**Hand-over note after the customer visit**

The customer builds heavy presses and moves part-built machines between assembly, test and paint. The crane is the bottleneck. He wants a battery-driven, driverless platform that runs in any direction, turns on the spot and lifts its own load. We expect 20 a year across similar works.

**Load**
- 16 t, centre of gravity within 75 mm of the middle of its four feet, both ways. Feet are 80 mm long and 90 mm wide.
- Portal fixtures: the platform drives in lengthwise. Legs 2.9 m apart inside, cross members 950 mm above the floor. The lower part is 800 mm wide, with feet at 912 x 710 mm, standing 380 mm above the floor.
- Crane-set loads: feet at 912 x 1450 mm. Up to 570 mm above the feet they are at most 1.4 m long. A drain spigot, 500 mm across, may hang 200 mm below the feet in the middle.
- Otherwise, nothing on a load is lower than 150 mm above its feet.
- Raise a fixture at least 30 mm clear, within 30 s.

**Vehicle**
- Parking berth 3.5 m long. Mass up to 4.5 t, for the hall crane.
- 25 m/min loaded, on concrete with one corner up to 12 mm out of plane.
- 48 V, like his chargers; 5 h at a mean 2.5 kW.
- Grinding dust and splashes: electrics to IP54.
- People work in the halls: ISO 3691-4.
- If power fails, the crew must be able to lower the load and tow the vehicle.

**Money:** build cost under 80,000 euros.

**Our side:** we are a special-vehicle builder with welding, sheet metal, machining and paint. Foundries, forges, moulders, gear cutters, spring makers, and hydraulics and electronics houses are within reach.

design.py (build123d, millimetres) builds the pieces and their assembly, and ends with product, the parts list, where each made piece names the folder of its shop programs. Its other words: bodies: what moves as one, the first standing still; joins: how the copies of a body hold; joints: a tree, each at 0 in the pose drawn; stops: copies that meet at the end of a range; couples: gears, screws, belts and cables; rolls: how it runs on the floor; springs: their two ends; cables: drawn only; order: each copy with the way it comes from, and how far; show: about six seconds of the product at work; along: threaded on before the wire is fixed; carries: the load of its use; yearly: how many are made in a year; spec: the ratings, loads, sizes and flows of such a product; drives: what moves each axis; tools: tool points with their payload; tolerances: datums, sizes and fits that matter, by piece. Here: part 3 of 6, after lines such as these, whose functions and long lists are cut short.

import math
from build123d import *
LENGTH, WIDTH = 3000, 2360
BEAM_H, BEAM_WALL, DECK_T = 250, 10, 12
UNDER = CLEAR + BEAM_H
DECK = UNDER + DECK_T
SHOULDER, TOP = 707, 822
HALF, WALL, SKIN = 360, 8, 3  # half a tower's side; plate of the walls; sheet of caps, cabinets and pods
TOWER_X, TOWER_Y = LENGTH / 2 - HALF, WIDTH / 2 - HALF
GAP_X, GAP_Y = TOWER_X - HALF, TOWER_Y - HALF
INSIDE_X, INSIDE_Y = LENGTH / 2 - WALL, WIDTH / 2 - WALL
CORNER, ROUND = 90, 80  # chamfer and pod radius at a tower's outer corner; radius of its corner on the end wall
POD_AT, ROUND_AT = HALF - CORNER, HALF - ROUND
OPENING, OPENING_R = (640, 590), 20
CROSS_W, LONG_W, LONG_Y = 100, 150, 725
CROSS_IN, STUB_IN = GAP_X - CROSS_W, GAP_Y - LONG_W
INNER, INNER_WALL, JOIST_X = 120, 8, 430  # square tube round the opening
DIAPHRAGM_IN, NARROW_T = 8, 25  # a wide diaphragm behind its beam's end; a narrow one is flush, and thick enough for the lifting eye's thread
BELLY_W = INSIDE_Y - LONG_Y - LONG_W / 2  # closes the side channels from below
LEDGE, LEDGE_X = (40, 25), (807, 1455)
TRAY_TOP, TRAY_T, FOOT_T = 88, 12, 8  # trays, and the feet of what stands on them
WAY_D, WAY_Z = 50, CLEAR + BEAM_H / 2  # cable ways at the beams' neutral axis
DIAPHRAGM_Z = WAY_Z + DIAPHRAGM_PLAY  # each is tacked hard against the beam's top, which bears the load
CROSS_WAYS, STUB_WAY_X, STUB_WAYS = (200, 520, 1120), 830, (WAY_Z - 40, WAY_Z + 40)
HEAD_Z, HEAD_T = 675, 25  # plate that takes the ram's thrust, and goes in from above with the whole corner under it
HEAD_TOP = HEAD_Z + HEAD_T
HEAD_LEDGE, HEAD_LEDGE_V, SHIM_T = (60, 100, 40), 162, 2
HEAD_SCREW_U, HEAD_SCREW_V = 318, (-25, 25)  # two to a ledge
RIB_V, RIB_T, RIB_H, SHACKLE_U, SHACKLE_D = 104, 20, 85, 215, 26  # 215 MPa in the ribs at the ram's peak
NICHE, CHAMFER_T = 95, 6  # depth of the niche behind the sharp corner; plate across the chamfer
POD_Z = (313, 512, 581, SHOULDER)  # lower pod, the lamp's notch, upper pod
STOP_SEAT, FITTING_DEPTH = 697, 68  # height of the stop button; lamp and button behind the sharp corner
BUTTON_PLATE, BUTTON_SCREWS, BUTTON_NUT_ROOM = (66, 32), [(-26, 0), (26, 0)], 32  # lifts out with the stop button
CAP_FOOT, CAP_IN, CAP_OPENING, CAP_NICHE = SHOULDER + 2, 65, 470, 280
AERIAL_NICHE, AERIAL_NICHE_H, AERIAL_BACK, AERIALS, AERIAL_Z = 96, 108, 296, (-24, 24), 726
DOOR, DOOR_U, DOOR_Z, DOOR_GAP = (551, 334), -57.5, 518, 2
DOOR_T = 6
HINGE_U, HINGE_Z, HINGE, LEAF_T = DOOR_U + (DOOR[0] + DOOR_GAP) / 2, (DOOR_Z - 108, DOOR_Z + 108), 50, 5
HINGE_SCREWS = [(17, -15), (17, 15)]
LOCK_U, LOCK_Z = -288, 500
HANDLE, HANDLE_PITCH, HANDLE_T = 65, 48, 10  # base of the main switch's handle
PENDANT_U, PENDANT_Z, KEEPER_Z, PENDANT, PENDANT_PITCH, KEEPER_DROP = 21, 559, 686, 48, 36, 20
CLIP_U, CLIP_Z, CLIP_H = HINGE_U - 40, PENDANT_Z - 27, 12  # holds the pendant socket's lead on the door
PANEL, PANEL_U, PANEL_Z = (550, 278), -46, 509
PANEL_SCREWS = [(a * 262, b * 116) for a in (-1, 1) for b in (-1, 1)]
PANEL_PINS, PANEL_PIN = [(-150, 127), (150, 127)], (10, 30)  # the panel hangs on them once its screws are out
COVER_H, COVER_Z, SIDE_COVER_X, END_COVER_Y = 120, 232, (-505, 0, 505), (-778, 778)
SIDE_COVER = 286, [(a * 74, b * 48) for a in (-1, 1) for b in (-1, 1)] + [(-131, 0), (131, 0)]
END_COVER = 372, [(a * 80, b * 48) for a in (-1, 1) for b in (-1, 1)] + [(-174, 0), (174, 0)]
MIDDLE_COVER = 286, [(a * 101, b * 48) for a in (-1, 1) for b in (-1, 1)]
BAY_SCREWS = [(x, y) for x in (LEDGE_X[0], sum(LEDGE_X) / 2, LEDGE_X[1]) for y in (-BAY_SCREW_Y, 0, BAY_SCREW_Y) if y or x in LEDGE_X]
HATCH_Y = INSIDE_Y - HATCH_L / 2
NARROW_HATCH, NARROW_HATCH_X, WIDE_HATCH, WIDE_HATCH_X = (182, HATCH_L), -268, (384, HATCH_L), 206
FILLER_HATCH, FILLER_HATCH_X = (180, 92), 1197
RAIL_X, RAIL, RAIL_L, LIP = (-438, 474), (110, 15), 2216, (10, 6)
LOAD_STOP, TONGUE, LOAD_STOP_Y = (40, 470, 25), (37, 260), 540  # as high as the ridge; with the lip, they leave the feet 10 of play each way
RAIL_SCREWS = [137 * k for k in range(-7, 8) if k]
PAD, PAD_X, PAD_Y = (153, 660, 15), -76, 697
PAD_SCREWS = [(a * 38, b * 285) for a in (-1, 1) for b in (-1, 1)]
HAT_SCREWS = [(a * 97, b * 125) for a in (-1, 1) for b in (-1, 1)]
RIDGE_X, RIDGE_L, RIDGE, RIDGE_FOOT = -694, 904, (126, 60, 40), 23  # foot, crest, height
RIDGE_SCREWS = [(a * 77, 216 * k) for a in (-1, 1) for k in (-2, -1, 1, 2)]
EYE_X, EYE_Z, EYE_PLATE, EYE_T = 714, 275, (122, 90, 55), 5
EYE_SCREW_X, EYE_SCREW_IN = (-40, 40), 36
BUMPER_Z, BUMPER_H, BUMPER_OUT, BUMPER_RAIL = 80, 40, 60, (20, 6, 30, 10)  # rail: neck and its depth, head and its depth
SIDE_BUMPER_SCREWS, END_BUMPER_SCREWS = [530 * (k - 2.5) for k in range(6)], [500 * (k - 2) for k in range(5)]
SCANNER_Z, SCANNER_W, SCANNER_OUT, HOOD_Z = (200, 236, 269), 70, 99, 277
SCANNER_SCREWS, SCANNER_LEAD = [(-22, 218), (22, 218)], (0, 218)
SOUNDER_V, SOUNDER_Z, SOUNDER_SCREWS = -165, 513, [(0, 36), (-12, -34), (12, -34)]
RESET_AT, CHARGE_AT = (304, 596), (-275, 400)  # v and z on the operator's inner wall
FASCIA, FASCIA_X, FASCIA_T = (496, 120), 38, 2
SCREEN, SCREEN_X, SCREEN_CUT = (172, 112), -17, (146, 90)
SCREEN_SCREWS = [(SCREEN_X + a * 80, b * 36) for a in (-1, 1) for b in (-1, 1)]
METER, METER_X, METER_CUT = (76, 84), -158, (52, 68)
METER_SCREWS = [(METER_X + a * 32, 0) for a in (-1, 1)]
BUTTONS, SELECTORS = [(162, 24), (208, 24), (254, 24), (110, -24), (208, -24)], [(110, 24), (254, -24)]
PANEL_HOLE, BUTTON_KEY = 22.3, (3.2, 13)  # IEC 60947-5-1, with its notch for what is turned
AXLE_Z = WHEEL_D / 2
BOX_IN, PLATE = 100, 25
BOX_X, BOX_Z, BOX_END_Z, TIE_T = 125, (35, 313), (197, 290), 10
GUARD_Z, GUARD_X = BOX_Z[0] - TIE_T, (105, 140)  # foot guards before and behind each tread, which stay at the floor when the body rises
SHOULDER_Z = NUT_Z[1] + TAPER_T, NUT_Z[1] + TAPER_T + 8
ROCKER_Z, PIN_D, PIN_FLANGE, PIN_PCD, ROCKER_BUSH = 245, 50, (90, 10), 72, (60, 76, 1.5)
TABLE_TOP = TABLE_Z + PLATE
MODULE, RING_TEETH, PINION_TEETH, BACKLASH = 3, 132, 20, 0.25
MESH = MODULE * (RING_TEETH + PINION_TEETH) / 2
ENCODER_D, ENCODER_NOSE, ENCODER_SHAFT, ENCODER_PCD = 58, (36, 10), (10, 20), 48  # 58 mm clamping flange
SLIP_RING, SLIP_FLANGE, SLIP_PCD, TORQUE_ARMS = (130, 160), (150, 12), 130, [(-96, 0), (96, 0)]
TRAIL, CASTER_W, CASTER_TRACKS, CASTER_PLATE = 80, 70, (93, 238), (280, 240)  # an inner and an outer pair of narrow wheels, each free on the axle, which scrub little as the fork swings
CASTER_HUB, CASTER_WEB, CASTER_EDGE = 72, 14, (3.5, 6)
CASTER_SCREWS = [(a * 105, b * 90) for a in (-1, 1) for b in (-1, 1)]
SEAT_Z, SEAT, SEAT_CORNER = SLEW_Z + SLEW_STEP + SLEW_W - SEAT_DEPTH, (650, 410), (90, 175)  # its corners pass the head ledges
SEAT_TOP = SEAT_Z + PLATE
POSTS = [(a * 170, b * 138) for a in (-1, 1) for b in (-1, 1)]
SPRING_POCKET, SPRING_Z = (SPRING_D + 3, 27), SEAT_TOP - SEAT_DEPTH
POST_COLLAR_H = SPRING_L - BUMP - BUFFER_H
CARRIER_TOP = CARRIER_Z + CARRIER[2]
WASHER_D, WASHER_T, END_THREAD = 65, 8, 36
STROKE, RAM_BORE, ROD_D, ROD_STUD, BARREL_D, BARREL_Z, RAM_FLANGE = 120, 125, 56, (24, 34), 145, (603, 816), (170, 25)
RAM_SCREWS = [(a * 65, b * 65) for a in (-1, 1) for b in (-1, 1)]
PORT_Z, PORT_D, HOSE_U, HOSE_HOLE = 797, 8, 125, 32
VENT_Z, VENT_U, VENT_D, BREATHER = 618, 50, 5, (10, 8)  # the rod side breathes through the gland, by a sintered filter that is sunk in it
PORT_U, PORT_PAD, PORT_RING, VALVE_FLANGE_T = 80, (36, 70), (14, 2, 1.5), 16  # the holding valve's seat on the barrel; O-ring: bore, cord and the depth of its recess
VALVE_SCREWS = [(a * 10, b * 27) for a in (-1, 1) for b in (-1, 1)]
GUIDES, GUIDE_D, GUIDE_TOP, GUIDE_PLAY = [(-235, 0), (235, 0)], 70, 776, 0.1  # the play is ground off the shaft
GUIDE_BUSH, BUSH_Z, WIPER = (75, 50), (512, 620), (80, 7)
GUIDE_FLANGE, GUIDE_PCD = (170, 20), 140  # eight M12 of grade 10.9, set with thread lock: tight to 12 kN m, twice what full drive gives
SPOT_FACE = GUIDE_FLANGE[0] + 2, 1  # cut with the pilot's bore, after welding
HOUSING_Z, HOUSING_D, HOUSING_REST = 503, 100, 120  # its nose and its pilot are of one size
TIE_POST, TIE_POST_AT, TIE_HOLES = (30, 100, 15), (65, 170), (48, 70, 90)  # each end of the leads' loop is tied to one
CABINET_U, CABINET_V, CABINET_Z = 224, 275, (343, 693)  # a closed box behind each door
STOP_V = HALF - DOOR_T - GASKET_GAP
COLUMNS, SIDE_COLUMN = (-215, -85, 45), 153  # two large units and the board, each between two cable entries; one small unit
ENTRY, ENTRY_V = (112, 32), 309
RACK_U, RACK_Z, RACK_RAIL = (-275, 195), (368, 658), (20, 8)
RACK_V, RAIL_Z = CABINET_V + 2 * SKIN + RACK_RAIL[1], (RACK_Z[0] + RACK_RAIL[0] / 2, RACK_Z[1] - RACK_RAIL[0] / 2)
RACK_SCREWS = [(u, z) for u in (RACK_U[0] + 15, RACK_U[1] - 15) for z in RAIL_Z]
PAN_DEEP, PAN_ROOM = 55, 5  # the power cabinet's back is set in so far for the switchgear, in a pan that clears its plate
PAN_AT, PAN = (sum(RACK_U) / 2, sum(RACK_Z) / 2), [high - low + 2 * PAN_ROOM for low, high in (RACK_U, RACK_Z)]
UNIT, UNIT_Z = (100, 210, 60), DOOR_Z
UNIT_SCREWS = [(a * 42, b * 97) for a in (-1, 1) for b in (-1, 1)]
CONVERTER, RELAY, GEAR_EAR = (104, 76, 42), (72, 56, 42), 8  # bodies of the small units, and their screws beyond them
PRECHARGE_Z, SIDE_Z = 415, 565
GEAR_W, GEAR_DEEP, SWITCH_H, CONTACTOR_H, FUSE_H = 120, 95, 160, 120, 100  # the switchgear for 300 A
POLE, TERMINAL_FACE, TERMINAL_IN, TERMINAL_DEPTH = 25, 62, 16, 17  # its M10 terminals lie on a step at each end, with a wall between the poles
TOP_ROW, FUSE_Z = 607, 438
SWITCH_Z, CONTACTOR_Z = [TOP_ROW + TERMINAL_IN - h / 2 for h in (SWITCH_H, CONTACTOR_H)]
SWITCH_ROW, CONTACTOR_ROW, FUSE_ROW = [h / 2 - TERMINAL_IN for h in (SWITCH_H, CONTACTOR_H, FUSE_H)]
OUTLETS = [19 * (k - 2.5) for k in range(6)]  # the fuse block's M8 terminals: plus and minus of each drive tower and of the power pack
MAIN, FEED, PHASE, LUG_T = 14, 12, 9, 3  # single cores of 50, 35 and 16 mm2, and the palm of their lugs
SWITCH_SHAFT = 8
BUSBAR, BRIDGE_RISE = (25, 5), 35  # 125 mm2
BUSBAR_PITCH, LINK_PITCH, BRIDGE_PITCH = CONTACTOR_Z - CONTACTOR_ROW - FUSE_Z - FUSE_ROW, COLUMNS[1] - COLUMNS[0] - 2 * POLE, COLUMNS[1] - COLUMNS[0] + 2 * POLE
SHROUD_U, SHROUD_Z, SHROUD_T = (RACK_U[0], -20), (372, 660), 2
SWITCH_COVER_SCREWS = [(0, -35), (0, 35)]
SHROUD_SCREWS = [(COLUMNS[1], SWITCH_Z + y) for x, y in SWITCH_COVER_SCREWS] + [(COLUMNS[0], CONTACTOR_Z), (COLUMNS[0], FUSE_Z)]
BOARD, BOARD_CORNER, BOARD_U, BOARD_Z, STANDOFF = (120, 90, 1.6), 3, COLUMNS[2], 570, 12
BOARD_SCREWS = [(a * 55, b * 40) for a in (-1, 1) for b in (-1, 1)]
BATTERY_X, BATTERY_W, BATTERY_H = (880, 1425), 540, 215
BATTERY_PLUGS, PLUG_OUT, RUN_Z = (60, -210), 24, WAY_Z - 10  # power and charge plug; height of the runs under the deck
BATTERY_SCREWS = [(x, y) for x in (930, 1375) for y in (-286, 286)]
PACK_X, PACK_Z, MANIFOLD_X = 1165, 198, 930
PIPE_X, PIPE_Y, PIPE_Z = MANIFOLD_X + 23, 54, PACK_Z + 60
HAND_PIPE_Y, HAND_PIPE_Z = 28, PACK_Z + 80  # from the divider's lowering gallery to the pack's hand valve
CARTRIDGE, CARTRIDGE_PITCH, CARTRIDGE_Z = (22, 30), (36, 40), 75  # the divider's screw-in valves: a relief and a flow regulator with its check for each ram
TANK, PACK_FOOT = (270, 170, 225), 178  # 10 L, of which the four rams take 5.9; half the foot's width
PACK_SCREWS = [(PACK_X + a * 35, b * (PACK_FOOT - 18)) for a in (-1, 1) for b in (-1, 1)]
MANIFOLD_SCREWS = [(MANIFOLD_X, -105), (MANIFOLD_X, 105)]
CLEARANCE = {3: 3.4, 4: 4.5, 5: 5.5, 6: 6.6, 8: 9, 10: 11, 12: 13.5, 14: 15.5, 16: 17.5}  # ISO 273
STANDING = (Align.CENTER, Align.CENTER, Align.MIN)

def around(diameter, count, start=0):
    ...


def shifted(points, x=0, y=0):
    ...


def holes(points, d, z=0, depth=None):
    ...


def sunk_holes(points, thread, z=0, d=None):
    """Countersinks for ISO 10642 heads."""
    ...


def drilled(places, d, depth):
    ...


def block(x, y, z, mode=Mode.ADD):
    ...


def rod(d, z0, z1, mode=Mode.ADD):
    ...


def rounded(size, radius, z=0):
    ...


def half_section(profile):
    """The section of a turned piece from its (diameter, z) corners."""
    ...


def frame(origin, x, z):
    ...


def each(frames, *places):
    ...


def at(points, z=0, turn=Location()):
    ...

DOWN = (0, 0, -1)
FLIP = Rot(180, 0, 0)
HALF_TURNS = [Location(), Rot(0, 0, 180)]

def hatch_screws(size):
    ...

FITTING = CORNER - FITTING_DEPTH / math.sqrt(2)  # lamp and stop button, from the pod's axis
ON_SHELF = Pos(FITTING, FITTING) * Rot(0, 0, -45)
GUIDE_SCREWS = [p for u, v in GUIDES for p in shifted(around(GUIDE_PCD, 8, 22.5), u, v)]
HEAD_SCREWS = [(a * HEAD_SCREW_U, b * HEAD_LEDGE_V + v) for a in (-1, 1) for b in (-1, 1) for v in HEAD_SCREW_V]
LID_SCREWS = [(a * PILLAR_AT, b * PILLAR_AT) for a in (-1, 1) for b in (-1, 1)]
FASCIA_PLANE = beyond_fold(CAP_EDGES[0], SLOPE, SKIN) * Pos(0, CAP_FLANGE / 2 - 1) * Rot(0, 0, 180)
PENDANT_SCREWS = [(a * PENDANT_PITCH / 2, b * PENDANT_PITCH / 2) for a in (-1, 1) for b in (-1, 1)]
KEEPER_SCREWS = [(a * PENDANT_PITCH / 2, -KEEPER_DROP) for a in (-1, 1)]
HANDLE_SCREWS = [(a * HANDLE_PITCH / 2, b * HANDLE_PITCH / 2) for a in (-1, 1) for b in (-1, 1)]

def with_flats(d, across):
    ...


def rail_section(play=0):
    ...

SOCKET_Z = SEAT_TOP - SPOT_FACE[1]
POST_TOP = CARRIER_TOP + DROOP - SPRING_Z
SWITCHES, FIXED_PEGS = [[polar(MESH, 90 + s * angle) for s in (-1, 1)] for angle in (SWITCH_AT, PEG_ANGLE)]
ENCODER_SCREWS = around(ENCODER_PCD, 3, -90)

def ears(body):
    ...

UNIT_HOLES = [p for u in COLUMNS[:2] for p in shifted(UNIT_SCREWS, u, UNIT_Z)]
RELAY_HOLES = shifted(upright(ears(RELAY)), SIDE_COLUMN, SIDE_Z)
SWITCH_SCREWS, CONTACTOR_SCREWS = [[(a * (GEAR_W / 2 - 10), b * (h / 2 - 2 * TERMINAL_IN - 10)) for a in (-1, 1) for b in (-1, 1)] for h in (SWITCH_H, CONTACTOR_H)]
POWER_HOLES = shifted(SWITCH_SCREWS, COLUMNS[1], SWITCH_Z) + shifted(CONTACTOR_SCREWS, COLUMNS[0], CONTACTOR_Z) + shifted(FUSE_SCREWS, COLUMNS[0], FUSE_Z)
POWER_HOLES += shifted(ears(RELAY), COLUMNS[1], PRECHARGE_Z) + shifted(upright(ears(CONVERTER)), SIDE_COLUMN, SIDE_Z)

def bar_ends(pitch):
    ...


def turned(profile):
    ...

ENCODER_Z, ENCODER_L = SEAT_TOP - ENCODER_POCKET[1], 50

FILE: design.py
def make_swivel_encoder():
    with BuildPart() as encoder:
        rod(ENCODER_D, 0, ENCODER_L)
        rod(ENCODER_NOSE[0], -ENCODER_NOSE[1], 0)
        rod(ENCODER_SHAFT[0] + 0.06, -ENCODER_NOSE[1], 20, Mode.SUBTRACT)
        drilled([Pos(x, y) * FLIP for x, y in ENCODER_SCREWS], 4, 8)
    return encoder.part


def make_encoder_shaft():
    (d, length), nose = ENCODER_SHAFT, ENCODER_NOSE[1]
    with BuildPart() as shaft:
        rod(d, -nose - length, 19.9)
        block((-d, 1 - d / 2), (-d / 2, d / 2), (-nose - length, -nose - 2), Mode.SUBTRACT)
    return shaft.part


SWITCH_FACE, SWITCH_TOP = TABLE_TOP + 5 - SEAT_TOP, 20


def make_limit_switch():
    return turned([(0, SWITCH_FACE), (18, SWITCH_FACE), (18, 0), (26, 0), (26, 5), (17, 5), (17, SWITCH_TOP), (0, SWITCH_TOP)])


def make_slip_ring_rotor():
    with BuildPart() as rotor:
        revolve(half_section([(0, 0), (SLIP_FLANGE[0], 0), SLIP_FLANGE, (100, SLIP_FLANGE[1]), (100, 20), (80, 20), (80, SLIP_RING[1] - 10), (0, SLIP_RING[1] - 10)]), Axis.Z)
        holes(around(SLIP_PCD, 4), 6)
    return rotor.part


ARM_Z, ARM_T = SEAT_TOP - TABLE_TOP, 2


def make_slip_ring_stator():
    """Rides on the rotor's own bearings; its two torque arms give to the slewing ring's run-out."""
    with BuildPart() as stator:
        rod(SLIP_RING[0], 20.05, SLIP_RING[1])
        extrude(rounded((2 * TORQUE_ARMS[1][0] + 20, 24), 6, ARM_Z), ARM_T)
        rod(80.1, 20, SLIP_RING[1] - 9.95, Mode.SUBTRACT)
        holes(TORQUE_ARMS, CLEARANCE[6])
    return stator.part


PORT = frame((-PORT_U, 0, PORT_Z - HEAD_TOP), (0, 0, 1), (-1, 0, 0))
PORT_THREAD = 14


def make_cylinder_barrel():
    """Its flange lies on the head plate, so that it comes out upward under the lid."""
    with BuildPart() as barrel:
        rod(BARREL_D, BARREL_Z[0] - HEAD_TOP, BARREL_Z[1] - HEAD_TOP)
        extrude(rounded((RAM_FLANGE[0], RAM_FLANGE[0]), 15), RAM_FLANGE[1])
        extrude(PORT * rounded(PORT_PAD, 3), -PORT_U / 2)
        rod(ROD_D + 0.1, BARREL_Z[0] - HEAD_TOP, 0, Mode.SUBTRACT)
        rod(RAM_BORE, PISTON_Z[0] - STROKE - HEAD_TOP, PISTON_Z[1] + 2 - HEAD_TOP, Mode.SUBTRACT)
        holes(RAM_SCREWS, CLEARANCE[16])
        drilled([PORT], PORT_RING[0] + 2 * PORT_RING[1], PORT_RING[2])
        drilled([PORT], PORT_D, PORT_U - 10)
        drilled([(-14, 0, PORT_Z - HEAD_TOP)], PORT_D - 1, 18)
        drilled(each([PORT], *at(VALVE_SCREWS)), 6, PORT_THREAD)
        vent, gland = frame((BARREL_D / 2, 0, VENT_Z - HEAD_TOP), (0, 0, 1), (1, 0, 0)), PISTON_Z[0] - STROKE
        drilled([vent], *BREATHER)
        drilled([vent], VENT_D, BARREL_D / 2 - VENT_U + VENT_D)
        drilled([(VENT_U, 0, gland - HEAD_TOP)], VENT_D - 1, gland - VENT_Z)
    return barrel.part


PISTON_Z = 752, 782


def make_cylinder_rod():
    (d, length), (low, high) = ROD_STUD, [z - CARRIER_TOP for z in PISTON_Z]
    with BuildPart() as piston:
        revolve(half_section([(0, -length), (d - 4, -length), (d, 2 - length), (d, 0), (ROD_D, 0), (ROD_D, low), (RAM_BORE - 0.1, low), (RAM_BORE - 0.1, high), (0, high)]), Axis.Z)
        for side in (-1, 1):  # spanner flats
            block(sorted((side * 23, side * ROD_D)), (-ROD_D, ROD_D), (0, 12), Mode.SUBTRACT)
    return piston.part


def make_holding_valve():
    """Four screws hold it on the cylinder's pad, with its hose stub toward -x, over the hole in the head plate. The pressure sensor is in its block, and the knob on the coil screws it open by hand."""
    hose = HOSE_U - PORT_U
    with BuildPart() as valve:
        extrude(rounded(PORT_PAD, 3), VALVE_FLANGE_T)
        block((-20, 18), (-20, 20), (VALVE_FLANGE_T, hose + 18))
        rod(36, hose + 18, hose + 58)
        rod(22, hose + 58, hose + 68)
        with Locations(frame((-20, 0, hose), (0, 1, 0), (-1, 0, 0))):
            rod(22, 0, 18)
        rod(PORT_D, 0, VALVE_FLANGE_T, Mode.SUBTRACT)
        holes(VALVE_SCREWS, CLEARANCE[6], VALVE_FLANGE_T, VALVE_FLANGE_T)
    return valve.part


CASTER_UNDER = SEAT_Z - PLATE


def make_caster_plate():
    with BuildPart() as plate:
        extrude(rounded(CASTER_PLATE, 20, CASTER_UNDER), PLATE)
        rod(200, CASTER_UNDER - 20, CASTER_UNDER)
        revolve(half_section([(0, 312), (130, 312), (130, 322), (100, 322), (100, 340), (0, 340)]), Axis.Z)
        holes(CASTER_SCREWS, 16, SEAT_Z, PLATE)
    return plate.part


def make_caster_fork():
    inside, bridge = (CASTER_TRACKS[1] + CASTER_HUB) / 2 + 6, CASTER_UNDER - 20.05
    with BuildPart() as fork:
        extrude(rounded((220, 2 * inside + 40), 12, 308), bridge - 308)
        revolve(half_section([(0, 308), (130.1, 308), (130.1, 322.05), (100.1, 322.05), (100.1, bridge), (0, bridge)]), Axis.Z, mode=Mode.SUBTRACT)
        for side in (-1, 1):
            with BuildSketch(Plane.XZ.offset(side * (inside + 10))):
                Polygon((-98, 310), (-TRAIL - 47, AXLE_Z + 19), (-TRAIL + 38, AXLE_Z - 33), (95, 310), align=None)
                with Locations((-TRAIL, AXLE_Z)):
                    Circle(51)
            extrude(amount=10, both=True)
            block((-TRAIL - 20, 20 - TRAIL), sorted((side * inside, side * (inside + 20))), (GUARD_Z, AXLE_Z))
        with BuildSketch(Plane.XY.offset(GUARD_Z)):  # the foot guard
            with Locations((-TRAIL, 0)):
                RectangleRounded(2 * GUARD_X[0] + 40, 2 * inside + 40, 25)
                RectangleRounded(2 * GUARD_X[0], 2 * inside, 5, mode=Mode.SUBTRACT)
        extrude(amount=TIE_T)
        with Locations(frame((-TRAIL, 0, AXLE_Z), (1, 0, 0), (0, 1, 0))):
            rod(50, -inside - 28, inside + 28)
            rod(70, (CASTER_HUB - CASTER_TRACKS[0]) / 2 + 0.5, (CASTER_TRACKS[0] - CASTER_HUB) / 2 - 0.5)
            for side in (-1, 1):  # collars keep the treads clear of the legs
                rod(70, *sorted((side * (inside - 5.5), side * inside)))
    return fork.part


def make_caster_wheel():
    hub, web, rim = CASTER_HUB / 2, CASTER_WEB / 2, CASTER_W / 2
    side = [(50.06, hub), (110, hub), (110, web), (225, web), (225, rim), (250, rim)]
    return turned(side + [(d, -z) for d, z in side[::-1]])


def make_battery():
    with BuildPart() as battery:
        block(BATTERY_X, (-BATTERY_W / 2, BATTERY_W / 2), (0, BATTERY_H))
        fillet(battery.edges().filter_by(Axis.Z), 8)
        block((BATTERY_X[0] + 20, BATTERY_X[1] - 20), (-302, 302), (0, FOOT_T))
        holes(BATTERY_SCREWS, CLEARANCE[10])
        holes([(x, math.copysign(BATTERY_W / 2 - 25, y)) for x, y in BATTERY_SCREWS], 10, BATTERY_H, 20)  # for eye bolts
        for y in BATTERY_PLUGS:
            block((BATTERY_X[0] - PLUG_OUT, BATTERY_X[0]), (y - 30, y + 30), (RUN_Z - TRAY_TOP - 22, RUN_Z - TRAY_TOP + 22))
    return battery.part


STARTER_Y = 95


def make_power_pack():
    z = PACK_Z - TRAY_TOP
    with BuildPart() as pack:
        block((PACK_X - 55, PACK_X + 55), (-PACK_FOOT, PACK_FOOT), (0, FOOT_T))
        block((PACK_X - 35, PACK_X + 35), (-70, 70), (FOOT_T, z + 70))
        with Locations(frame((0, 0, z), (0, 1, 0), (1, 0, 0))):
            rod(130, PACK_X - 180, PACK_X - 35)
        with BuildSketch(Plane.YZ.offset(PACK_X + 35)):
            with Locations((0, z)):
                RectangleRounded(*TANK[:2], 25)
        extrude(amount=TANK[2])
        block((PACK_X - 135, PACK_X - 65), (-STARTER_Y, STARTER_Y), (z - 25, z + 25))  # start contactor and terminals
        with Locations((PACK_X + 65, 0)):  # filler, under its hatch
            rod(44, z + 80, z + 105)
        with Locations((PACK_X, 0)):  # hand lowering valve, under the same hatch
            rod(16, z + 70, z + 90)
            rod(34, z + 90, z + 104)
        holes(PACK_SCREWS, CLEARANCE[10])
    return pack.part


def make_flow_divider():
    """Its gears share the oil on the way up. On the way down each ram passes them by, through a check valve and a flow regulator, into one gallery that the lowering valve or the pack's hand valve opens."""
    with BuildPart() as divider:
        block((MANIFOLD_X - 35, MANIFOLD_X + 35), (-122, 122), (0, FOOT_T))
        block((MANIFOLD_X - 35, MANIFOLD_X + 35), (-75, 75), (FOOT_T, 130))
        for side in (-1, 1):
            for z in (STUB_WAYS[0], WAY_Z):
                with Locations(frame((MANIFOLD_X, 0, z - TRAY_TOP), (1, 0, 0), (0, side, 0))):
                    rod(22, 75, 90)
        with Locations(*[(PIPE_X, s * PIPE_Y) for s in (-1, 1)]):  # elbows of the pressure and the return pipe
            rod(20, 130, PIPE_Z - TRAY_TOP + 11)
        with Locations((PIPE_X, HAND_PIPE_Y)):  # elbow of the gallery
            rod(20, 130, HAND_PIPE_Z - TRAY_TOP + 11)
        with Locations(frame((MANIFOLD_X - 35, 0, CARTRIDGE_Z), (0, 1, 0), (-1, 0, 0))), GridLocations(*CARTRIDGE_PITCH, 4, 2):
            rod(CARTRIDGE[0], 0, CARTRIDGE[1])
        with Locations((MANIFOLD_X, 0)):  # lowering valve
            rod(36, 130, 180)
        holes(MANIFOLD_SCREWS, CLEARANCE[10])
    return divider.part


def cabinet_unit(fins):
    w, h, deep = UNIT
    with BuildPart() as unit:
        extrude(rounded((w, h), 3), 4)
        extrude(rounded((w, h - 30), 3, 4), deep - 4)
        if fins:
            with Locations((0, 0, deep)), GridLocations(12, 0, fins, 1):
                Box(7, h - 30, 24, mode=Mode.SUBTRACT)
        holes(UNIT_SCREWS, CLEARANCE[5])
    return unit.part


def terminals(*rows):
    return [(s * POLE, y) for y in rows for s in (-1, 1)]


SWITCH_TERMINALS, CONTACTOR_TERMINALS, FUSE_TERMINALS = terminals(-SWITCH_ROW, SWITCH_ROW), terminals(-CONTACTOR_ROW, CONTACTOR_ROW), terminals(FUSE_ROW)
FUSE_OUTLETS, COVER_THREAD = [(x, -FUSE_ROW) for x in OUTLETS], 10


def small_unit(body):
    with BuildPart() as part:
        extrude(rounded((body[0] + 4 * GEAR_EAR, 44), 8), 4)
        extrude(rounded(body, 4, 4), body[2] - 4)
        holes(ears(body), CLEARANCE[5])
    return part.part


def make_brake_release():
    """With its key turned, it parts the tower's two brakes from their drives, and feeds them from an outside 24 V at its socket."""
    with BuildPart() as part:
        add(small_unit(RELAY))
        for x, d, height in ((-16, 24, 10), (18, 18, 12)):
            with Locations((x, 0)):
                rod(d, RELAY[2], RELAY[2] + height)
        block((-20, -12), (-1, 1), (RELAY[2] + 2, RELAY[2] + 10), Mode.SUBTRACT)
    return part.part


def switchgear(h, screws, poles, cover_screws, outlets=()):
    with BuildPart() as part:
        extrude(rounded((GEAR_W, h), 3), TERMINAL_FACE)
        extrude(rounded((GEAR_W, h - 4 * TERMINAL_IN), 3), GEAR_DEEP)
        for row in (poles[:2], poles[2:], outlets):
            for (left, y), (right, _) in zip(row, row[1:]):
                with Locations(((left + right) / 2, y, TERMINAL_FACE)):
                    Box(2, 2 * TERMINAL_IN, GEAR_DEEP - TERMINAL_FACE, align=STANDING)
        with Locations(*[(x, y, GEAR_DEEP) for x, y in screws]):
            CounterBoreHole(CLEARANCE[5] / 2, 5, GEAR_DEEP - 4)
        drilled(at(poles, TERMINAL_FACE), 10, TERMINAL_DEPTH)
        drilled(at(cover_screws, GEAR_DEEP), 4, COVER_THREAD)
        if outlets:
            drilled(at(outlets, TERMINAL_FACE), 8, TERMINAL_DEPTH)
    return part.part


def make_main_switch():
    with BuildPart() as switch:
        add(switchgear(SWITCH_H, SWITCH_SCREWS, SWITCH_TERMINALS, SWITCH_COVER_SCREWS))
        extrude(rounded((SWITCH_SHAFT, SWITCH_SHAFT), 0.5, GEAR_DEEP), HALF - RACK_V + PAN_DEEP - GEAR_DEEP - 4)
    return switch.part


def make_switch_handle():
    """Screwed to the door from behind. It takes the main switch's shaft as the door shuts, and keeps the door shut while the switch is on."""
    with BuildPart() as handle:
        extrude(rounded((HANDLE, HANDLE), 6), HANDLE_T)
        rod(52, HANDLE_T, HANDLE_T + 8)
        extrude(rounded((14, 56), 5, HANDLE_T + 8), 18)
        rod(22, -12, 0)
        extrude(rounded((SWITCH_SHAFT + 2, SWITCH_SHAFT + 2), 0.5, -12), 10, mode=Mode.SUBTRACT)
        drilled(at(HANDLE_SCREWS, 0, FLIP), 4, HANDLE_T - 2)
    return handle.part


def make_scanner():
    low, high, top = SCANNER_Z
    with BuildPart() as scanner:
        block((-SCANNER_W / 2, SCANNER_W / 2), (low, high), (SKIN, SCANNER_OUT))
        fillet(scanner.edges().filter_by(Axis.Y), 4)
        drilled([frame((x, y, SKIN), (1, 0, 0), DOWN) for x, y in SCANNER_SCREWS], 5, 12)
    return scanner.part


def make_scanner_window():
    return turned([(0, 0), (62, 0), (62, 8), (44, 12), (36, SCANNER_Z[2] - SCANNER_Z[1]), (0, SCANNER_Z[2] - SCANNER_Z[1])])


def contact_edge(length):
    h = BUMPER_H / 2
    with BuildPart() as edge:
        with BuildSketch(Plane.YZ):
            with BuildLine():
                Polyline((11, BUMPER_OUT - 11), (h, 14), (h, 0), (-h, 0), (-h, 14), (-11, BUMPER_OUT - 11))
                ThreePointArc((-11, BUMPER_OUT - 11), (0, BUMPER_OUT), (11, BUMPER_OUT - 11))
            make_face()
            Polygon(*rail_section(), align=None, mode=Mode.SUBTRACT)
        extrude(amount=length / 2, both=True)
    return edge.part


def make_stop_button():
    with BuildPart() as body:
        revolve(half_section([(0, -47), (21, -47), (21, -14), (22, -14), (22, 0), (29.5, 0), (29.5, 11), (0, 11)]), Axis.Z)
        block((0, BUTTON_KEY[1] - 0.5), (-1.4, 1.4), (0.5 - SKIN, 0))
    return body.part


def make_stop_button_head():
    with BuildPart() as head:
        rod(40, 20, 39)
        fillet(head.edges().group_by(Axis.Z)[-1], 9)
        rod(18, 11, 20)
    return head.part


def make_corner_lamp():
    with BuildPart() as lamp:
        rod(48, 0, 30)
        fillet(lamp.edges().group_by(Axis.Z)[-1], 18)
        rod(22, -20, 0)
    return lamp.part


def make_push_button():
    return turned([(0, -34), (21, -34), (21, -20), (22, -20), (22, 0), (26, 0), (25, 3), (19, 3), (19, 4.5), (0, 4.5)])

def make_selector_switch():
    with BuildPart() as switch:
        revolve(half_section([(0, -34), (21, -34), (21, -20), (22, -20), (22, 0), (30, 0), (29, 5), (0, 5)]), Axis.Z)
        extrude(rounded((7, 24), 3, 5), 11)
        block((-1.4, 1.4), (0, BUTTON_KEY[1] - 0.5), (0.5 - FASCIA_T - SKIN, 0))
    return switch.part


def make_charge_socket():
    return turned([(0, -30), (30, -30), (30, -20), (32, -20), (32, 0), (46, 0), (46, 28), (42, 30), (0, 30)])


def instrument(size, cut, x, screws, deep):
    with BuildPart() as unit:
        extrude(rounded(size, 4), 9)
        extrude(rounded((cut[0] - 1, cut[1] - 1), 3), -deep)
        extrude(rounded((size[0] - 18, size[1] - 18), 1, 9), -0.8, mode=Mode.SUBTRACT)
        drilled([frame((a - x, b, 0), (1, 0, 0), DOWN) for a, b in screws], 4, 7)
    return unit.part


def make_aerial():
    with BuildPart() as aerial:
        rod(6, -8, 0)
        rod(12, 0, 22)
        with Locations(frame((0, 0, 14), (1, 0, 0), (0, 1, 0))):
            rod(9, 0, 48)
    return aerial.part


def make_pendant_socket():
    with BuildPart() as part:
        extrude(rounded((PENDANT, PENDANT), 4), SKIN)
        rod(24, -22, 0)
        rod(34, SKIN, 9)
        holes(PENDANT_SCREWS, CLEARANCE[4])
    return part.part


def make_sounder():
    with BuildPart() as sounder:
        rod(88, -WALL - 36, -WALL)
        drilled([(x, y, -WALL) for x, y in SOUNDER_SCREWS], 4, 11)
    return sounder.part


def hinge_leaf(knuckles, pin):
    """Lies toward +x; the pin runs along y, one leaf's thickness above the seat."""
    axis = frame((0, 0, LEAF_T), (1, 0, 0), (0, 1, 0))
    with BuildPart() as leaf:
        block((LEAF_T + 0.2, HINGE / 2 + 1), (-HINGE / 2, HINGE / 2), (0, LEAF_T))
        for y0, y1 in knuckles:
            block((0, LEAF_T + 1), (y0, y1), (0, LEAF_T))
            with Locations(axis):
                rod(2 * LEAF_T - 0.2, y0, y1)
        with Locations(axis):
            rod(5 if pin else 5.1, -HINGE / 2, HINGE / 2, Mode.ADD if pin else Mode.SUBTRACT)
        sunk_holes(HINGE_SCREWS, 5, LEAF_T)
    return leaf.part


CAM_DEEP = HALF - STOP_V + SKIN + 0.2


def make_lock_body():
    with BuildPart() as lock:
        extrude(Pos(0, 10) * rounded((28, 85), 6), 4)
        extrude(with_flats(22, 20), 4 - CAM_DEEP)
        Hole(14.1 / 2)
    return lock.part


def make_lock_cam():
    """The key plug with its tongue, which lies toward +x when the door is locked. The tongue's ramp draws the door into its gasket."""
    with BuildPart() as cam:
        for depth, width in ((3.4, 22), (0, 12)):
            with BuildSketch(Plane.XY.offset(-CAM_DEEP - depth)):
                with Locations((15, 0)):
                    SlotCenterToCenter(30, width)
        loft()
        extrude(cam.faces().sort_by(Axis.Z)[0], 0.6)
        rod(14, -CAM_DEEP, 4)
        rod(20, -CAM_DEEP - 4, 3.9 - CAM_DEEP)
        block((-1, 1), (-4, 4), (-4, 4), Mode.SUBTRACT)
    return cam.part


# ================================================================ where the copies stand
SIGNS, CORNERS = [(-1, -1), (1, 1), (1, -1), (-1, 1)], ["rear right", "front left", "front right", "rear left"]
HANDS = [a * b for a, b in SIGNS]  # 1: the caster towers, -1: the drive towers
TOWERS = [Pos(a * TOWER_X, b * TOWER_Y) * Rot(0, 0, 90 - 90 * b) for a, b in SIGNS]
SET_IN = [0, PAN_DEEP, 0, 0]  # of each tower's electrical plate
OPERATOR, UNITS, CASTERS = TOWERS[0], TOWERS[2:], [Pos(t.position) for t in TOWERS[:2]]


def beam_ends(beams, *ends):
    return each(beams, *[frame((x - s * DIAPHRAGM_IN, 0, DIAPHRAGM_Z - WAY_Z), (0, 1, 0), (s, 0, 0)) for x, s in zip(ends, (-1, 1))])


def beam_sides(beams, w, ways):
    return each(beams, *[frame((x, s * w / 2, z), (1, 0, 0), (0, s, 0)) for x, z in ways for s in (-1, 1)])


def handed(place):
    return [tower * place(hand) for tower, hand in zip(TOWERS, HANDS)]


def outer_face(u, z, deep=0):
    return handed(lambda h: frame((h * u, HALF - deep, z), (-1, 0, 0), (0, 1, 0)))


def upright_in_tower(v, z=0):
    """For flat pieces whose x is u: they are turned over in the towers of the other hand."""
    return handed(lambda h: frame((0, v, z), (h, 0, 0), (0, -h, 0)))


def on_rack(k, points, out=0, turn=Location()):
    return [outer_face(u, z, HALF - RACK_V + SET_IN[k] - out)[k] * turn for u, z in points]


SIDES = each(HALF_TURNS, frame((0, -WIDTH / 2, 0), (1, 0, 0), (0, -1, 0)))
ENDS = each(HALF_TURNS, frame((LENGTH / 2, 0, 0), (0, 1, 0), (1, 0, 0)))
BAYS = each(HALF_TURNS, Pos(GAP_X, 0))
INNER_WALLS = handed(lambda h: frame((-h * HALF, -WALL / 2, 0), (0, -h, 0), (-h, 0, 0)))
SHARP_CORNERS = handed(lambda h: frame((h * HALF, HALF, 0), (-1, h, 0), (h, 1, 0)))
CHAMFERS = each(SHARP_CORNERS, Pos(0, 0, CHAMFER_T - (CORNER + WALL) / math.sqrt(2)))
PODS = handed(lambda h: Pos(h * POD_AT, POD_AT) * Rot(0, 0, 45 - 45 * h))
PANELS = handed(lambda h: frame((h * PANEL_U, -HALF, PANEL_Z), (1, 0, 0), (0, -1, 0)))
HINGES = [t * frame((h * HINGE_U, HALF, z), (h, 0, 0), (0, 1, 0)) for t, h in zip(TOWERS, HANDS) for z in HINGE_Z]
DOORS, LOCKS, CAPS = outer_face(DOOR_U, DOOR_Z), outer_face(LOCK_U, LOCK_Z), each(TOWERS, Pos(0, 0, TOP))
SIDE_COVERS, END_COVERS = each(SIDES, *[Pos(x, COVER_Z) for x in SIDE_COVER_X]), each(ENDS, *[Pos(y, COVER_Z) for y in END_COVER_Y])
MIDDLE_COVERS, BEHIND = each(ENDS, Pos(0, COVER_Z)), Pos(0, 0, -WALL)
HATCHES = {size: at([(x, -HATCH_Y), (x, HATCH_Y)], DECK + SKIN) for size, x in ((NARROW_HATCH, NARROW_HATCH_X), (WIDE_HATCH, WIDE_HATCH_X))}
HATCHES[FILLER_HATCH] = [Pos(-FILLER_HATCH_X, 0, DECK + SKIN)]
RAILS, PADS = at([(x, 0) for x in RAIL_X], DECK + RAIL[1]), at([(PAD_X, -PAD_Y), (PAD_X, PAD_Y)], DECK + PAD[2])
EYES = [(-EYE_X, EYE_Z), (EYE_X, EYE_Z)]
EYE_PLATES = each(HALF_TURNS, *[Pos(x, -WIDTH / 2, DECK) for x, z in EYES])
SIDE_BUMPERS, END_BUMPERS = each(SIDES, Pos(0, BUMPER_Z)), each(ENDS, Pos(0, BUMPER_Z))
STOP_BUTTONS, LAMPS = each(PODS, Pos(0, 0, STOP_SEAT) * ON_SHELF), each(PODS, Pos(FITTING, FITTING, POD_Z[1]))
CONSOLE = CAPS[0] * FASCIA_PLANE
AERIAL_PLANE = OPERATOR * frame((-AERIAL_BACK, 0, CAP_FOOT), (0, -1, 0), (-1, 0, 0))
RESET, CHARGE = [INNER_WALLS[0] * Pos(-v - WALL / 2, z) for v, z in (RESET_AT, CHARGE_AT)]
PENDANT_SOCKET, KEEPER = outer_face(PENDANT_U, PENDANT_Z)[0], outer_face(PENDANT_U, KEEPER_Z)[0]
SOUNDERS = each(ENDS, Pos(TOWER_Y + SOUNDER_V, SOUNDER_Z))
ACROSS = Rot(0, 0, 90)
RACKS = [upright_in_tower(RACK_V - SET_IN[k] - SKIN / 2)[k] for k in range(4)]
RACK_HOLES = [POWER_HOLES if k == 1 else UNIT_HOLES + RELAY_HOLES for k in range(4)]
LARGE_UNITS = [on_rack(k, [(u, UNIT_Z) for u in COLUMNS[:2]]) for k in range(4)]
MAIN_SWITCH, CONTACTOR, FUSE_BLOCK = on_rack(1, [(COLUMNS[1], SWITCH_Z), (COLUMNS[0], CONTACTOR_Z), (COLUMNS[0], FUSE_Z)])
BUSBARS = on_rack(1, [(COLUMNS[0] + s * POLE, FUSE_Z + FUSE_ROW + BUSBAR_PITCH / 2) for s in (-1, 1)], TERMINAL_FACE, ACROSS)
LINKS = on_rack(1, [(sum(COLUMNS[:2]) / 2, TOP_ROW)], TERMINAL_FACE)
BATTERY_LUGS = on_rack(1, [(COLUMNS[1] + s * POLE, SWITCH_Z - SWITCH_ROW) for s in (-1, 1)], TERMINAL_FACE)
OUTLET_LUGS = on_rack(1, [(COLUMNS[0] + x, FUSE_Z - FUSE_ROW) for x in OUTLETS], TERMINAL_FACE)
SWITCH_HANDLE = outer_face(COLUMNS[1], SWITCH_Z)[1]
BOARDS = [on_rack(k, [(BOARD_U, BOARD_Z)], STANDOFF - SKIN)[0] for k in range(4)]
CABINETS = each(TOWERS, frame((0, CABINET_V, 0), (1, 0, 0), (0, -1, 0)))
HEAD_LEDGES = each(each(TOWERS, *HALF_TURNS), *[Pos(HEAD_SCREW_U, s * HEAD_LEDGE_V, HEAD_Z - SHIM_T) for s in (-1, 1)])
RAMS = handed(lambda h: Pos(0, 0, HEAD_TOP) * Rot(0, 0, 90 - 90 * h))
VALVES, RIDGE_PLACE = each(RAMS, PORT), Pos(RIDGE_X, 0, DECK)
PIVOTS = each(each(UNITS, *HALF_TURNS), frame((0, 0, ROCKER_Z), (0, 1, 0), (1, 0, 0)))
AXLES = each(each(UNITS, *HALF_TURNS), frame((0, 0, AXLE_Z), (-1, 0, 0), (0, 1, 0)))
CUPS = each(AXLES, Pos(0, 0, SHOULDER_Z[0]) * FLIP, Pos(0, 0, SHOULDER_Z[1]))
PINIONS = each(UNITS, Pos(0, -MESH) * Rot(0, 0, 90 + 180 / PINION_TEETH))
CASTER_WHEELS = each(CASTERS, *[frame((-TRAIL, s * track / 2, AXLE_Z), (1, 0, 0), (0, 1, 0)) for track in CASTER_TRACKS for s in (-1, 1)])
CROSS_BEAMS, LONG_BEAMS = at([(s * (GAP_X - CROSS_W / 2), 0) for s in (1, -1)], WAY_Z, ACROSS), each(HALF_TURNS, Pos(0, LONG_Y, WAY_Z))
STUB_BEAMS = [bay * Pos(0, s * (GAP_Y - LONG_W / 2), WAY_Z) for s in (1, -1) for bay in BAYS]

PLACES = {
    "Cross beam": CROSS_BEAMS,
    "Long beam": LONG_BEAMS,
    "Left stub beam": STUB_BEAMS[:2],
    "Right stub beam": STUB_BEAMS[2:],
    "Narrow diaphragm": [frame((a * (GAP_X - CROSS_W / 2), b * (INSIDE_Y - NARROW_T / 2), DIAPHRAGM_Z), (-a, 0, 0), (0, a, 0)) for a in (1, -1) for b in (-1, 1)],
    "Wide diaphragm": beam_ends(LONG_BEAMS, -CROSS_IN, CROSS_IN) + beam_ends(STUB_BEAMS, 0, INSIDE_X - GAP_X),
    "Belly plate": each(HALF_TURNS, Pos(0, INSIDE_Y - BELLY_W / 2, TRAY_TOP)),
    "Inner beam": each(HALF_TURNS, Pos(0, (OPENING[1] + INNER) / 2, UNDER - INNER / 2)),
    "Joist": each(HALF_TURNS, Pos(JOIST_X, 0, UNDER - INNER / 2) * ACROSS),
    "Ledge": each(HALF_TURNS, *at([(x, 0) for x in LEDGE_X], UNDER, ACROSS)),
    "Gusset": each(HALF_TURNS, *[Pos(s * (INNER / 2 - JOIST_X), -OPENING[1] / 2, UNDER - INNER) * Rot(0, 0, 45 - 45 * s) for s in (1, -1)]),
    "Battery tray": [BAYS[0] * Pos(0, 0, TRAY_TOP)],
    "Pump tray": [BAYS[1] * Pos(0, 0, TRAY_TOP)],
    "Deck plate": each([Pos(0, 0, DECK - DECK_T / 2)], Location(), FLIP),
    "Side wall": SIDES,
    "End wall": ENDS,
    "Operator wall": INNER_WALLS[:1],
    "Inner wall": INNER_WALLS[1:],
    "Right tower shell": TOWERS[:2],
    "Left tower shell": TOWERS[2:],
    "Side cover frame": each(SIDE_COVERS, BEHIND),
    "End cover frame": each(END_COVERS, BEHIND),
    "Middle cover frame": each(MIDDLE_COVERS, BEHIND),
    "Panel frame": each(PANELS, BEHIND),
    "Right cabinet": CABINETS[:1],
    "Power cabinet": CABINETS[1:2],
    "Cabinet pan": [CABINETS[1] * Pos(*PAN_AT, PAN_DEEP)],
    "Left cabinet": CABINETS[2:],
    "Cabinet rail": [upright_in_tower(CABINET_V - SET_IN[k] + SKIN + RACK_RAIL[1] / 2)[k] * Pos(0, z) for k in range(4) for z in RAIL_Z],
    "Door stop": upright_in_tower(STOP_V - SKIN / 2),
    "Door gasket": outer_face(DOOR_U, DOOR_Z, HALF - STOP_V),
    "Scanner plate": CHAMFERS[:2],
    "Corner plate": CHAMFERS[2:],
    "Niche plate": each(SHARP_CORNERS, Pos(0, 0, -NICHE)),
    "Lower pod skin": each(PODS, Pos(0, 0, POD_Z[0])),
    "Upper pod skin": each(PODS, Pos(0, 0, POD_Z[2])),
    "Pod floor": each(PODS, Pos(0, 0, POD_Z[0] + SKIN), Pos(0, 0, POD_Z[2] + SKIN)),
    "Pod shelf": each(PODS, Pos(0, 0, POD_Z[1])),
    "Stop shelf": each(PODS, Pos(0, 0, STOP_SEAT - SKIN)),
    "Head ledge": HEAD_LEDGES,
    "Head shim": each(HEAD_LEDGES, Pos(0, 0, SHIM_T)),
    "Head plate": each(TOWERS, Pos(0, 0, HEAD_TOP)),
    "Head screw": each(TOWERS, *at(HEAD_SCREWS, HEAD_TOP)),
    "Head rib": each(TOWERS, *[frame((0, s * RIB_V, HEAD_TOP), (1, 0, 0), (0, -1, 0)) for s in (-1, 1)]),
    "Pillar": each(TOWERS, *at(LID_SCREWS, TOP - SKIN)),
    "Ridge": [RIDGE_PLACE],
    "Ridge screw": each([RIDGE_PLACE], *at(RIDGE_SCREWS, SKIN)),
    "Operator cap": CAPS[:1],
    "Right cap": CAPS[1:2],
    "Left cap": CAPS[2:],
    "Cap corner": handed(lambda h: Pos(h * ROUND_AT, -ROUND_AT, TOP) * Rot(0, 0, 45 * h - 135)),
    "Aerial niche": [AERIAL_PLANE],
    "Fascia": [CONSOLE],
    "Lid": CAPS,
    "Lid screw, thread lock": each(CAPS, *at(LID_SCREWS, SKIN)),
    "Operator door": DOORS[:1],
    "Right door": DOORS[1:2],
    "Left door": DOORS[2:],
    "Hinge wall leaf": HINGES,
    "Hinge door leaf": each(HINGES, HALF_TURNS[1]),
    "Hinge wall screw": each(HINGES, *at(HINGE_SCREWS, LEAF_T)),
    "Hinge door screw": each(each(HINGES, HALF_TURNS[1]), *at(HINGE_SCREWS, LEAF_T)),
    "Lock body": LOCKS,
    "Lock nut": each(LOCKS, Pos(0, 0, -DOOR_T) * FLIP),
    "Lock cam": [lock * Rot(0, 0, 90 - 90 * h) for lock, h in zip(LOCKS, HANDS)],
    "Pendant keeper": [KEEPER],
    "Pendant magnet": [KEEPER * Pos(0, 0, SKIN)],
    "Pendant socket": [PENDANT_SOCKET],
    "Pendant screw, thread lock": each([PENDANT_SOCKET], *at(PENDANT_SCREWS, SKIN)) + each([KEEPER], *at(KEEPER_SCREWS, SKIN)),
    "Cable clip": [outer_face(CLIP_U, CLIP_Z, DOOR_T)[0] * FLIP],
    "Switch handle": [SWITCH_HANDLE],
    "Switch handle screw": each([SWITCH_HANDLE], *at(HANDLE_SCREWS, -DOOR_T, FLIP)),
    "Side cover": SIDE_COVERS,
    "End cover": END_COVERS,
    "Middle cover": MIDDLE_COVERS,
    "Service panel": PANELS,
    "Panel pin": each(PANELS, *at(PANEL_PINS, -WALL)),
    "Cover screw": [p for covers, screws in ((SIDE_COVERS, SIDE_COVER[1]), (END_COVERS, END_COVER[1]), (MIDDLE_COVERS, MIDDLE_COVER[1]), (PANELS, PANEL_SCREWS)) for p in each(covers, *at(screws))],
    "Battery cover": [BAYS[0] * Pos(0, 0, DECK)],
    "Pump cover": [BAYS[1] * Pos(0, 0, DECK)],
    "Bay screw": each(HALF_TURNS, *at(BAY_SCREWS, DECK)),
    "Narrow hatch": HATCHES[NARROW_HATCH],
    "Wide hatch": HATCHES[WIDE_HATCH],
    "Filler hatch": HATCHES[FILLER_HATCH],
    "Hatch screw": [p for size, places in HATCHES.items() for p in each(places, *at(hatch_screws(size)))],
    "Load rail": RAILS,
    "Rail lip": each(RAILS, Pos((LIP[0] - RAIL[0]) / 2, 0)),
    "Load stop": each(RAILS, *at([(0, -LOAD_STOP_Y), (0, LOAD_STOP_Y)])),
    "Centre pad": PADS,
    "Rail screw": each(RAILS, *[Pos(0, y) for y in RAIL_SCREWS]) + each(PADS, *at(PAD_SCREWS)),
    "Channel cover": at([(x, 0) for x in RAIL_X], DECK),
    "Channel screw, thread lock": [p for x in RAIL_X for p in at(shifted(HAT_SCREWS, x), DECK + SKIN)],
    "Eye plate": EYE_PLATES,
    "Eye plate screw, thread lock": each(EYE_PLATES, *[Pos(x, EYE_SCREW_IN, EYE_T) for x in EYE_SCREW_X]),
    "Eye bolt": each(SIDES, *at(EYES, EYE_T)),
    "Side bumper rail": SIDE_BUMPERS,
    "End bumper rail": END_BUMPERS,
    "Bumper screw": [rail * Pos(x, 0, BUMPER_RAIL[3]) for rails, screws in ((SIDE_BUMPERS, SIDE_BUMPER_SCREWS), (END_BUMPERS, END_BUMPER_SCREWS)) for rail in rails for x in screws],
    "Side contact edge": SIDE_BUMPERS,
    "End contact edge": END_BUMPERS,
    "Scanner hood": CHAMFERS[:2],
    "Laser scanner": CHAMFERS[:2],
    "Scanner window": each(CHAMFERS[:2], frame((0, SCANNER_Z[1], SCANNER_OUT - 32), (1, 0, 0), (0, 1, 0))),
    "Scanner screw": each(CHAMFERS[:2], *at(SCANNER_SCREWS, -CHAMFER_T, FLIP)),
    "Stop button": STOP_BUTTONS,
    "Stop button head": STOP_BUTTONS,
    "Corner lamp": LAMPS,
    "Button plate": STOP_BUTTONS,
    "Button plate screw": each(STOP_BUTTONS, *at(BUTTON_SCREWS)),
    "Pod nut": each(STOP_BUTTONS, Pos(0, 0, -SKIN) * FLIP),
    "Push button": each([CONSOLE], *at(BUTTONS, FASCIA_T)),
    "Selector switch": each([CONSOLE], *at(SELECTORS, FASCIA_T)),
    "Console nut": each([CONSOLE], *at(BUTTONS + SELECTORS, -SKIN, FLIP)),
    "Touch screen": [CONSOLE * Pos(SCREEN_X, 0, FASCIA_T)],
    "Battery meter": [CONSOLE * Pos(METER_X, 0, FASCIA_T)],
    "Console screw": each([CONSOLE], *at(SCREEN_SCREWS + METER_SCREWS, -SKIN, FLIP)),
    "Aerial": [AERIAL_PLANE * Pos(v, AERIAL_Z - CAP_FOOT) for v in AERIALS],
    "Aerial nut": [AERIAL_PLANE * Pos(v, AERIAL_Z - CAP_FOOT, -SKIN) * FLIP for v in AERIALS],
    "Reset button": [RESET],
    "Reset nut": [RESET * BEHIND * FLIP],
    "Charge socket": [CHARGE],
    "Charge socket nut": [CHARGE * BEHIND * FLIP],
    "Sounder": SOUNDERS,
    "Sounder screw": each(SOUNDERS, *at(SOUNDER_SCREWS)),
    "Drive plate": RACKS[:1] + RACKS[2:],
    "Power plate": RACKS[1:2],
    "Way grommet": beam_sides(CROSS_BEAMS, CROSS_W, [(s * y, 0) for y in CROSS_WAYS for s in (-1, 1)]) + beam_sides(STUB_BEAMS, LONG_W, [(STUB_WAY_X - GAP_X, z - WAY_Z) for z in STUB_WAYS]),
    "Slot grommet": [t * Pos(h * u, ENTRY_V, z) * turn for t, h in zip(TOWERS, HANDS) for z, turn in zip(CABINET_Z, (FLIP, Location())) for u in COLUMNS],
    "Plate screw, thread lock": [p for k in range(4) for p in on_rack(k, RACK_SCREWS)],
    "Standoff": each(BOARDS, *at(BOARD_SCREWS, -STANDOFF)),
    "Corner board": BOARDS,
    "Board screw": each(BOARDS, *at(BOARD_SCREWS, BOARD[2])),
    "Safety controller": LARGE_UNITS[0][:1],
    "Industrial PC": LARGE_UNITS[0][1:],
    "Safety relay": on_rack(0, [(SIDE_COLUMN, SIDE_Z)], turn=ACROSS),
    "Servo drive": LARGE_UNITS[2] + LARGE_UNITS[3],
    "Brake release": [p for k in (2, 3) for p in on_rack(k, [(SIDE_COLUMN, SIDE_Z)], turn=ACROSS)],
    "Main switch": [MAIN_SWITCH],
    "Contactor": [CONTACTOR],
    "Fuse block": [FUSE_BLOCK],
    "Busbar": BUSBARS,
    "Plus link": LINKS,
    "Minus link": LINKS,
    "Busbar screw, thread lock": each(BUSBARS, *at(bar_ends(BUSBAR_PITCH), BUSBAR[1])) + each(LINKS, *at(bar_ends(LINK_PITCH) + bar_ends(BRIDGE_PITCH), BUSBAR[1])),
    "Battery lug": BATTERY_LUGS,
    "Feed lug": OUTLET_LUGS[:4],
    "Pump lug": OUTLET_LUGS[4:],
    "Battery lug screw, thread lock": each(BATTERY_LUGS, Pos(0, 0, LUG_T)),
    "Outlet screw, thread lock": each(OUTLET_LUGS, Pos(0, 0, LUG_T)),
    "Shroud": [upright_in_tower(RACK_V - PAN_DEEP + GEAR_DEEP)[1]],
    "Shroud screw": on_rack(1, SHROUD_SCREWS, GEAR_DEEP + SHROUD_T),
    "Precharge unit": on_rack(1, [(COLUMNS[1], PRECHARGE_Z)]),
    "DC converter": on_rack(1, [(SIDE_COLUMN, SIDE_Z)], turn=ACROSS),
    "Rack nut": [p for k in range(4) for p in on_rack(k, RACK_HOLES[k], -SKIN, FLIP)],
    "Unit screw": [p for k in (0, 2, 3) for p in on_rack(k, RACK_HOLES[k], 4)],  # dry: thread lock would crack the safety units' cases
    "Switchgear screw, thread lock": on_rack(1, POWER_HOLES, 4),
    "Battery": [Pos(0, 0, TRAY_TOP)],
    "Power pack": [HALF_TURNS[1] * Pos(0, 0, TRAY_TOP)],
    "Flow divider": [HALF_TURNS[1] * Pos(0, 0, TRAY_TOP)],
    "Tray screw, thread lock": at(BATTERY_SCREWS, TRAY_TOP + FOOT_T) + each(HALF_TURNS[1:], *at(PACK_SCREWS + MANIFOLD_SCREWS, TRAY_TOP + FOOT_T)),
    "Guide housing": each(TOWERS, *at(GUIDES, HOUSING_Z)),
    "Guide bush": each(each(TOWERS, *at(GUIDES)), *[Pos(0, 0, z) for z in BUSH_Z]),
    "Guide wiper": each(TOWERS, *at(GUIDES, HOUSING_Z)),
    "Housing screw": each(TOWERS, *at(GUIDE_SCREWS, HEAD_Z + SPOT_FACE[1] - GUIDE_FLANGE[1], FLIP)),
    "Cylinder barrel": RAMS,
    "Cylinder rod": each(TOWERS, Pos(0, 0, CARRIER_TOP)),
    "Cylinder screw": each(TOWERS, *at(RAM_SCREWS, HEAD_TOP + RAM_FLANGE[1])),
    "Port ring": each(VALVES, Pos(0, 0, -PORT_RING[2] / 2)),
    "Holding valve": VALVES,
    "Valve screw": each(VALVES, *at(VALVE_SCREWS, VALVE_FLANGE_T)),
    "Carrier": each(TOWERS, Pos(0, 0, CARRIER_TOP)),
    "Shaft socket": each(TOWERS, *at(GUIDES, SOCKET_Z)),
    "Socket screw": each(TOWERS, *at(GUIDE_SCREWS, SOCKET_Z + GUIDE_FLANGE[1])),
    "Guide shaft": each(TOWERS, *at(GUIDES, SOCKET_Z)),
    "Spring post": each(TOWERS, *at(POSTS, SPRING_Z)),
    "Bump buffer": each(TOWERS, *at(POSTS, SPRING_Z + POST_COLLAR_H)),
    "Suspension spring": each(TOWERS, *at(POSTS, SPRING_Z)),
    "Post washer": each(TOWERS, *at(POSTS, SPRING_Z + POST_TOP)),
    "Post screw, thread lock": each(TOWERS, *at(POSTS, SPRING_Z + POST_TOP + WASHER_T)),
    "Caster seat": each(CASTERS, Pos(0, 0, SEAT_TOP)),
    "Caster plate": CASTERS,
    "Caster fork": CASTERS,
    "Caster wheel": CASTER_WHEELS,
    "Caster tyre": CASTER_WHEELS,
    "Caster screw": each(CASTERS, *at(CASTER_SCREWS, SEAT_TOP)),
    "Drive seat": each(UNITS, Pos(0, 0, SEAT_TOP)),
    "Fixed peg": each(UNITS, *at(FIXED_PEGS, SEAT_Z, FLIP)),
    "Tie post": each(UNITS, *[Pos(-TIE_POST_AT[0], TIE_POST_AT[1], z) for z in (SEAT_TOP + TIE_POST[2], HEAD_Z)]),
    "Limit switch": each(UNITS, *at(SWITCHES, SEAT_TOP)),
    "Swivel encoder": each(UNITS, Pos(0, -MESH, ENCODER_Z)),
    "Encoder screw": each(UNITS, *at(shifted(ENCODER_SCREWS, 0, -MESH), SEAT_Z, FLIP)),
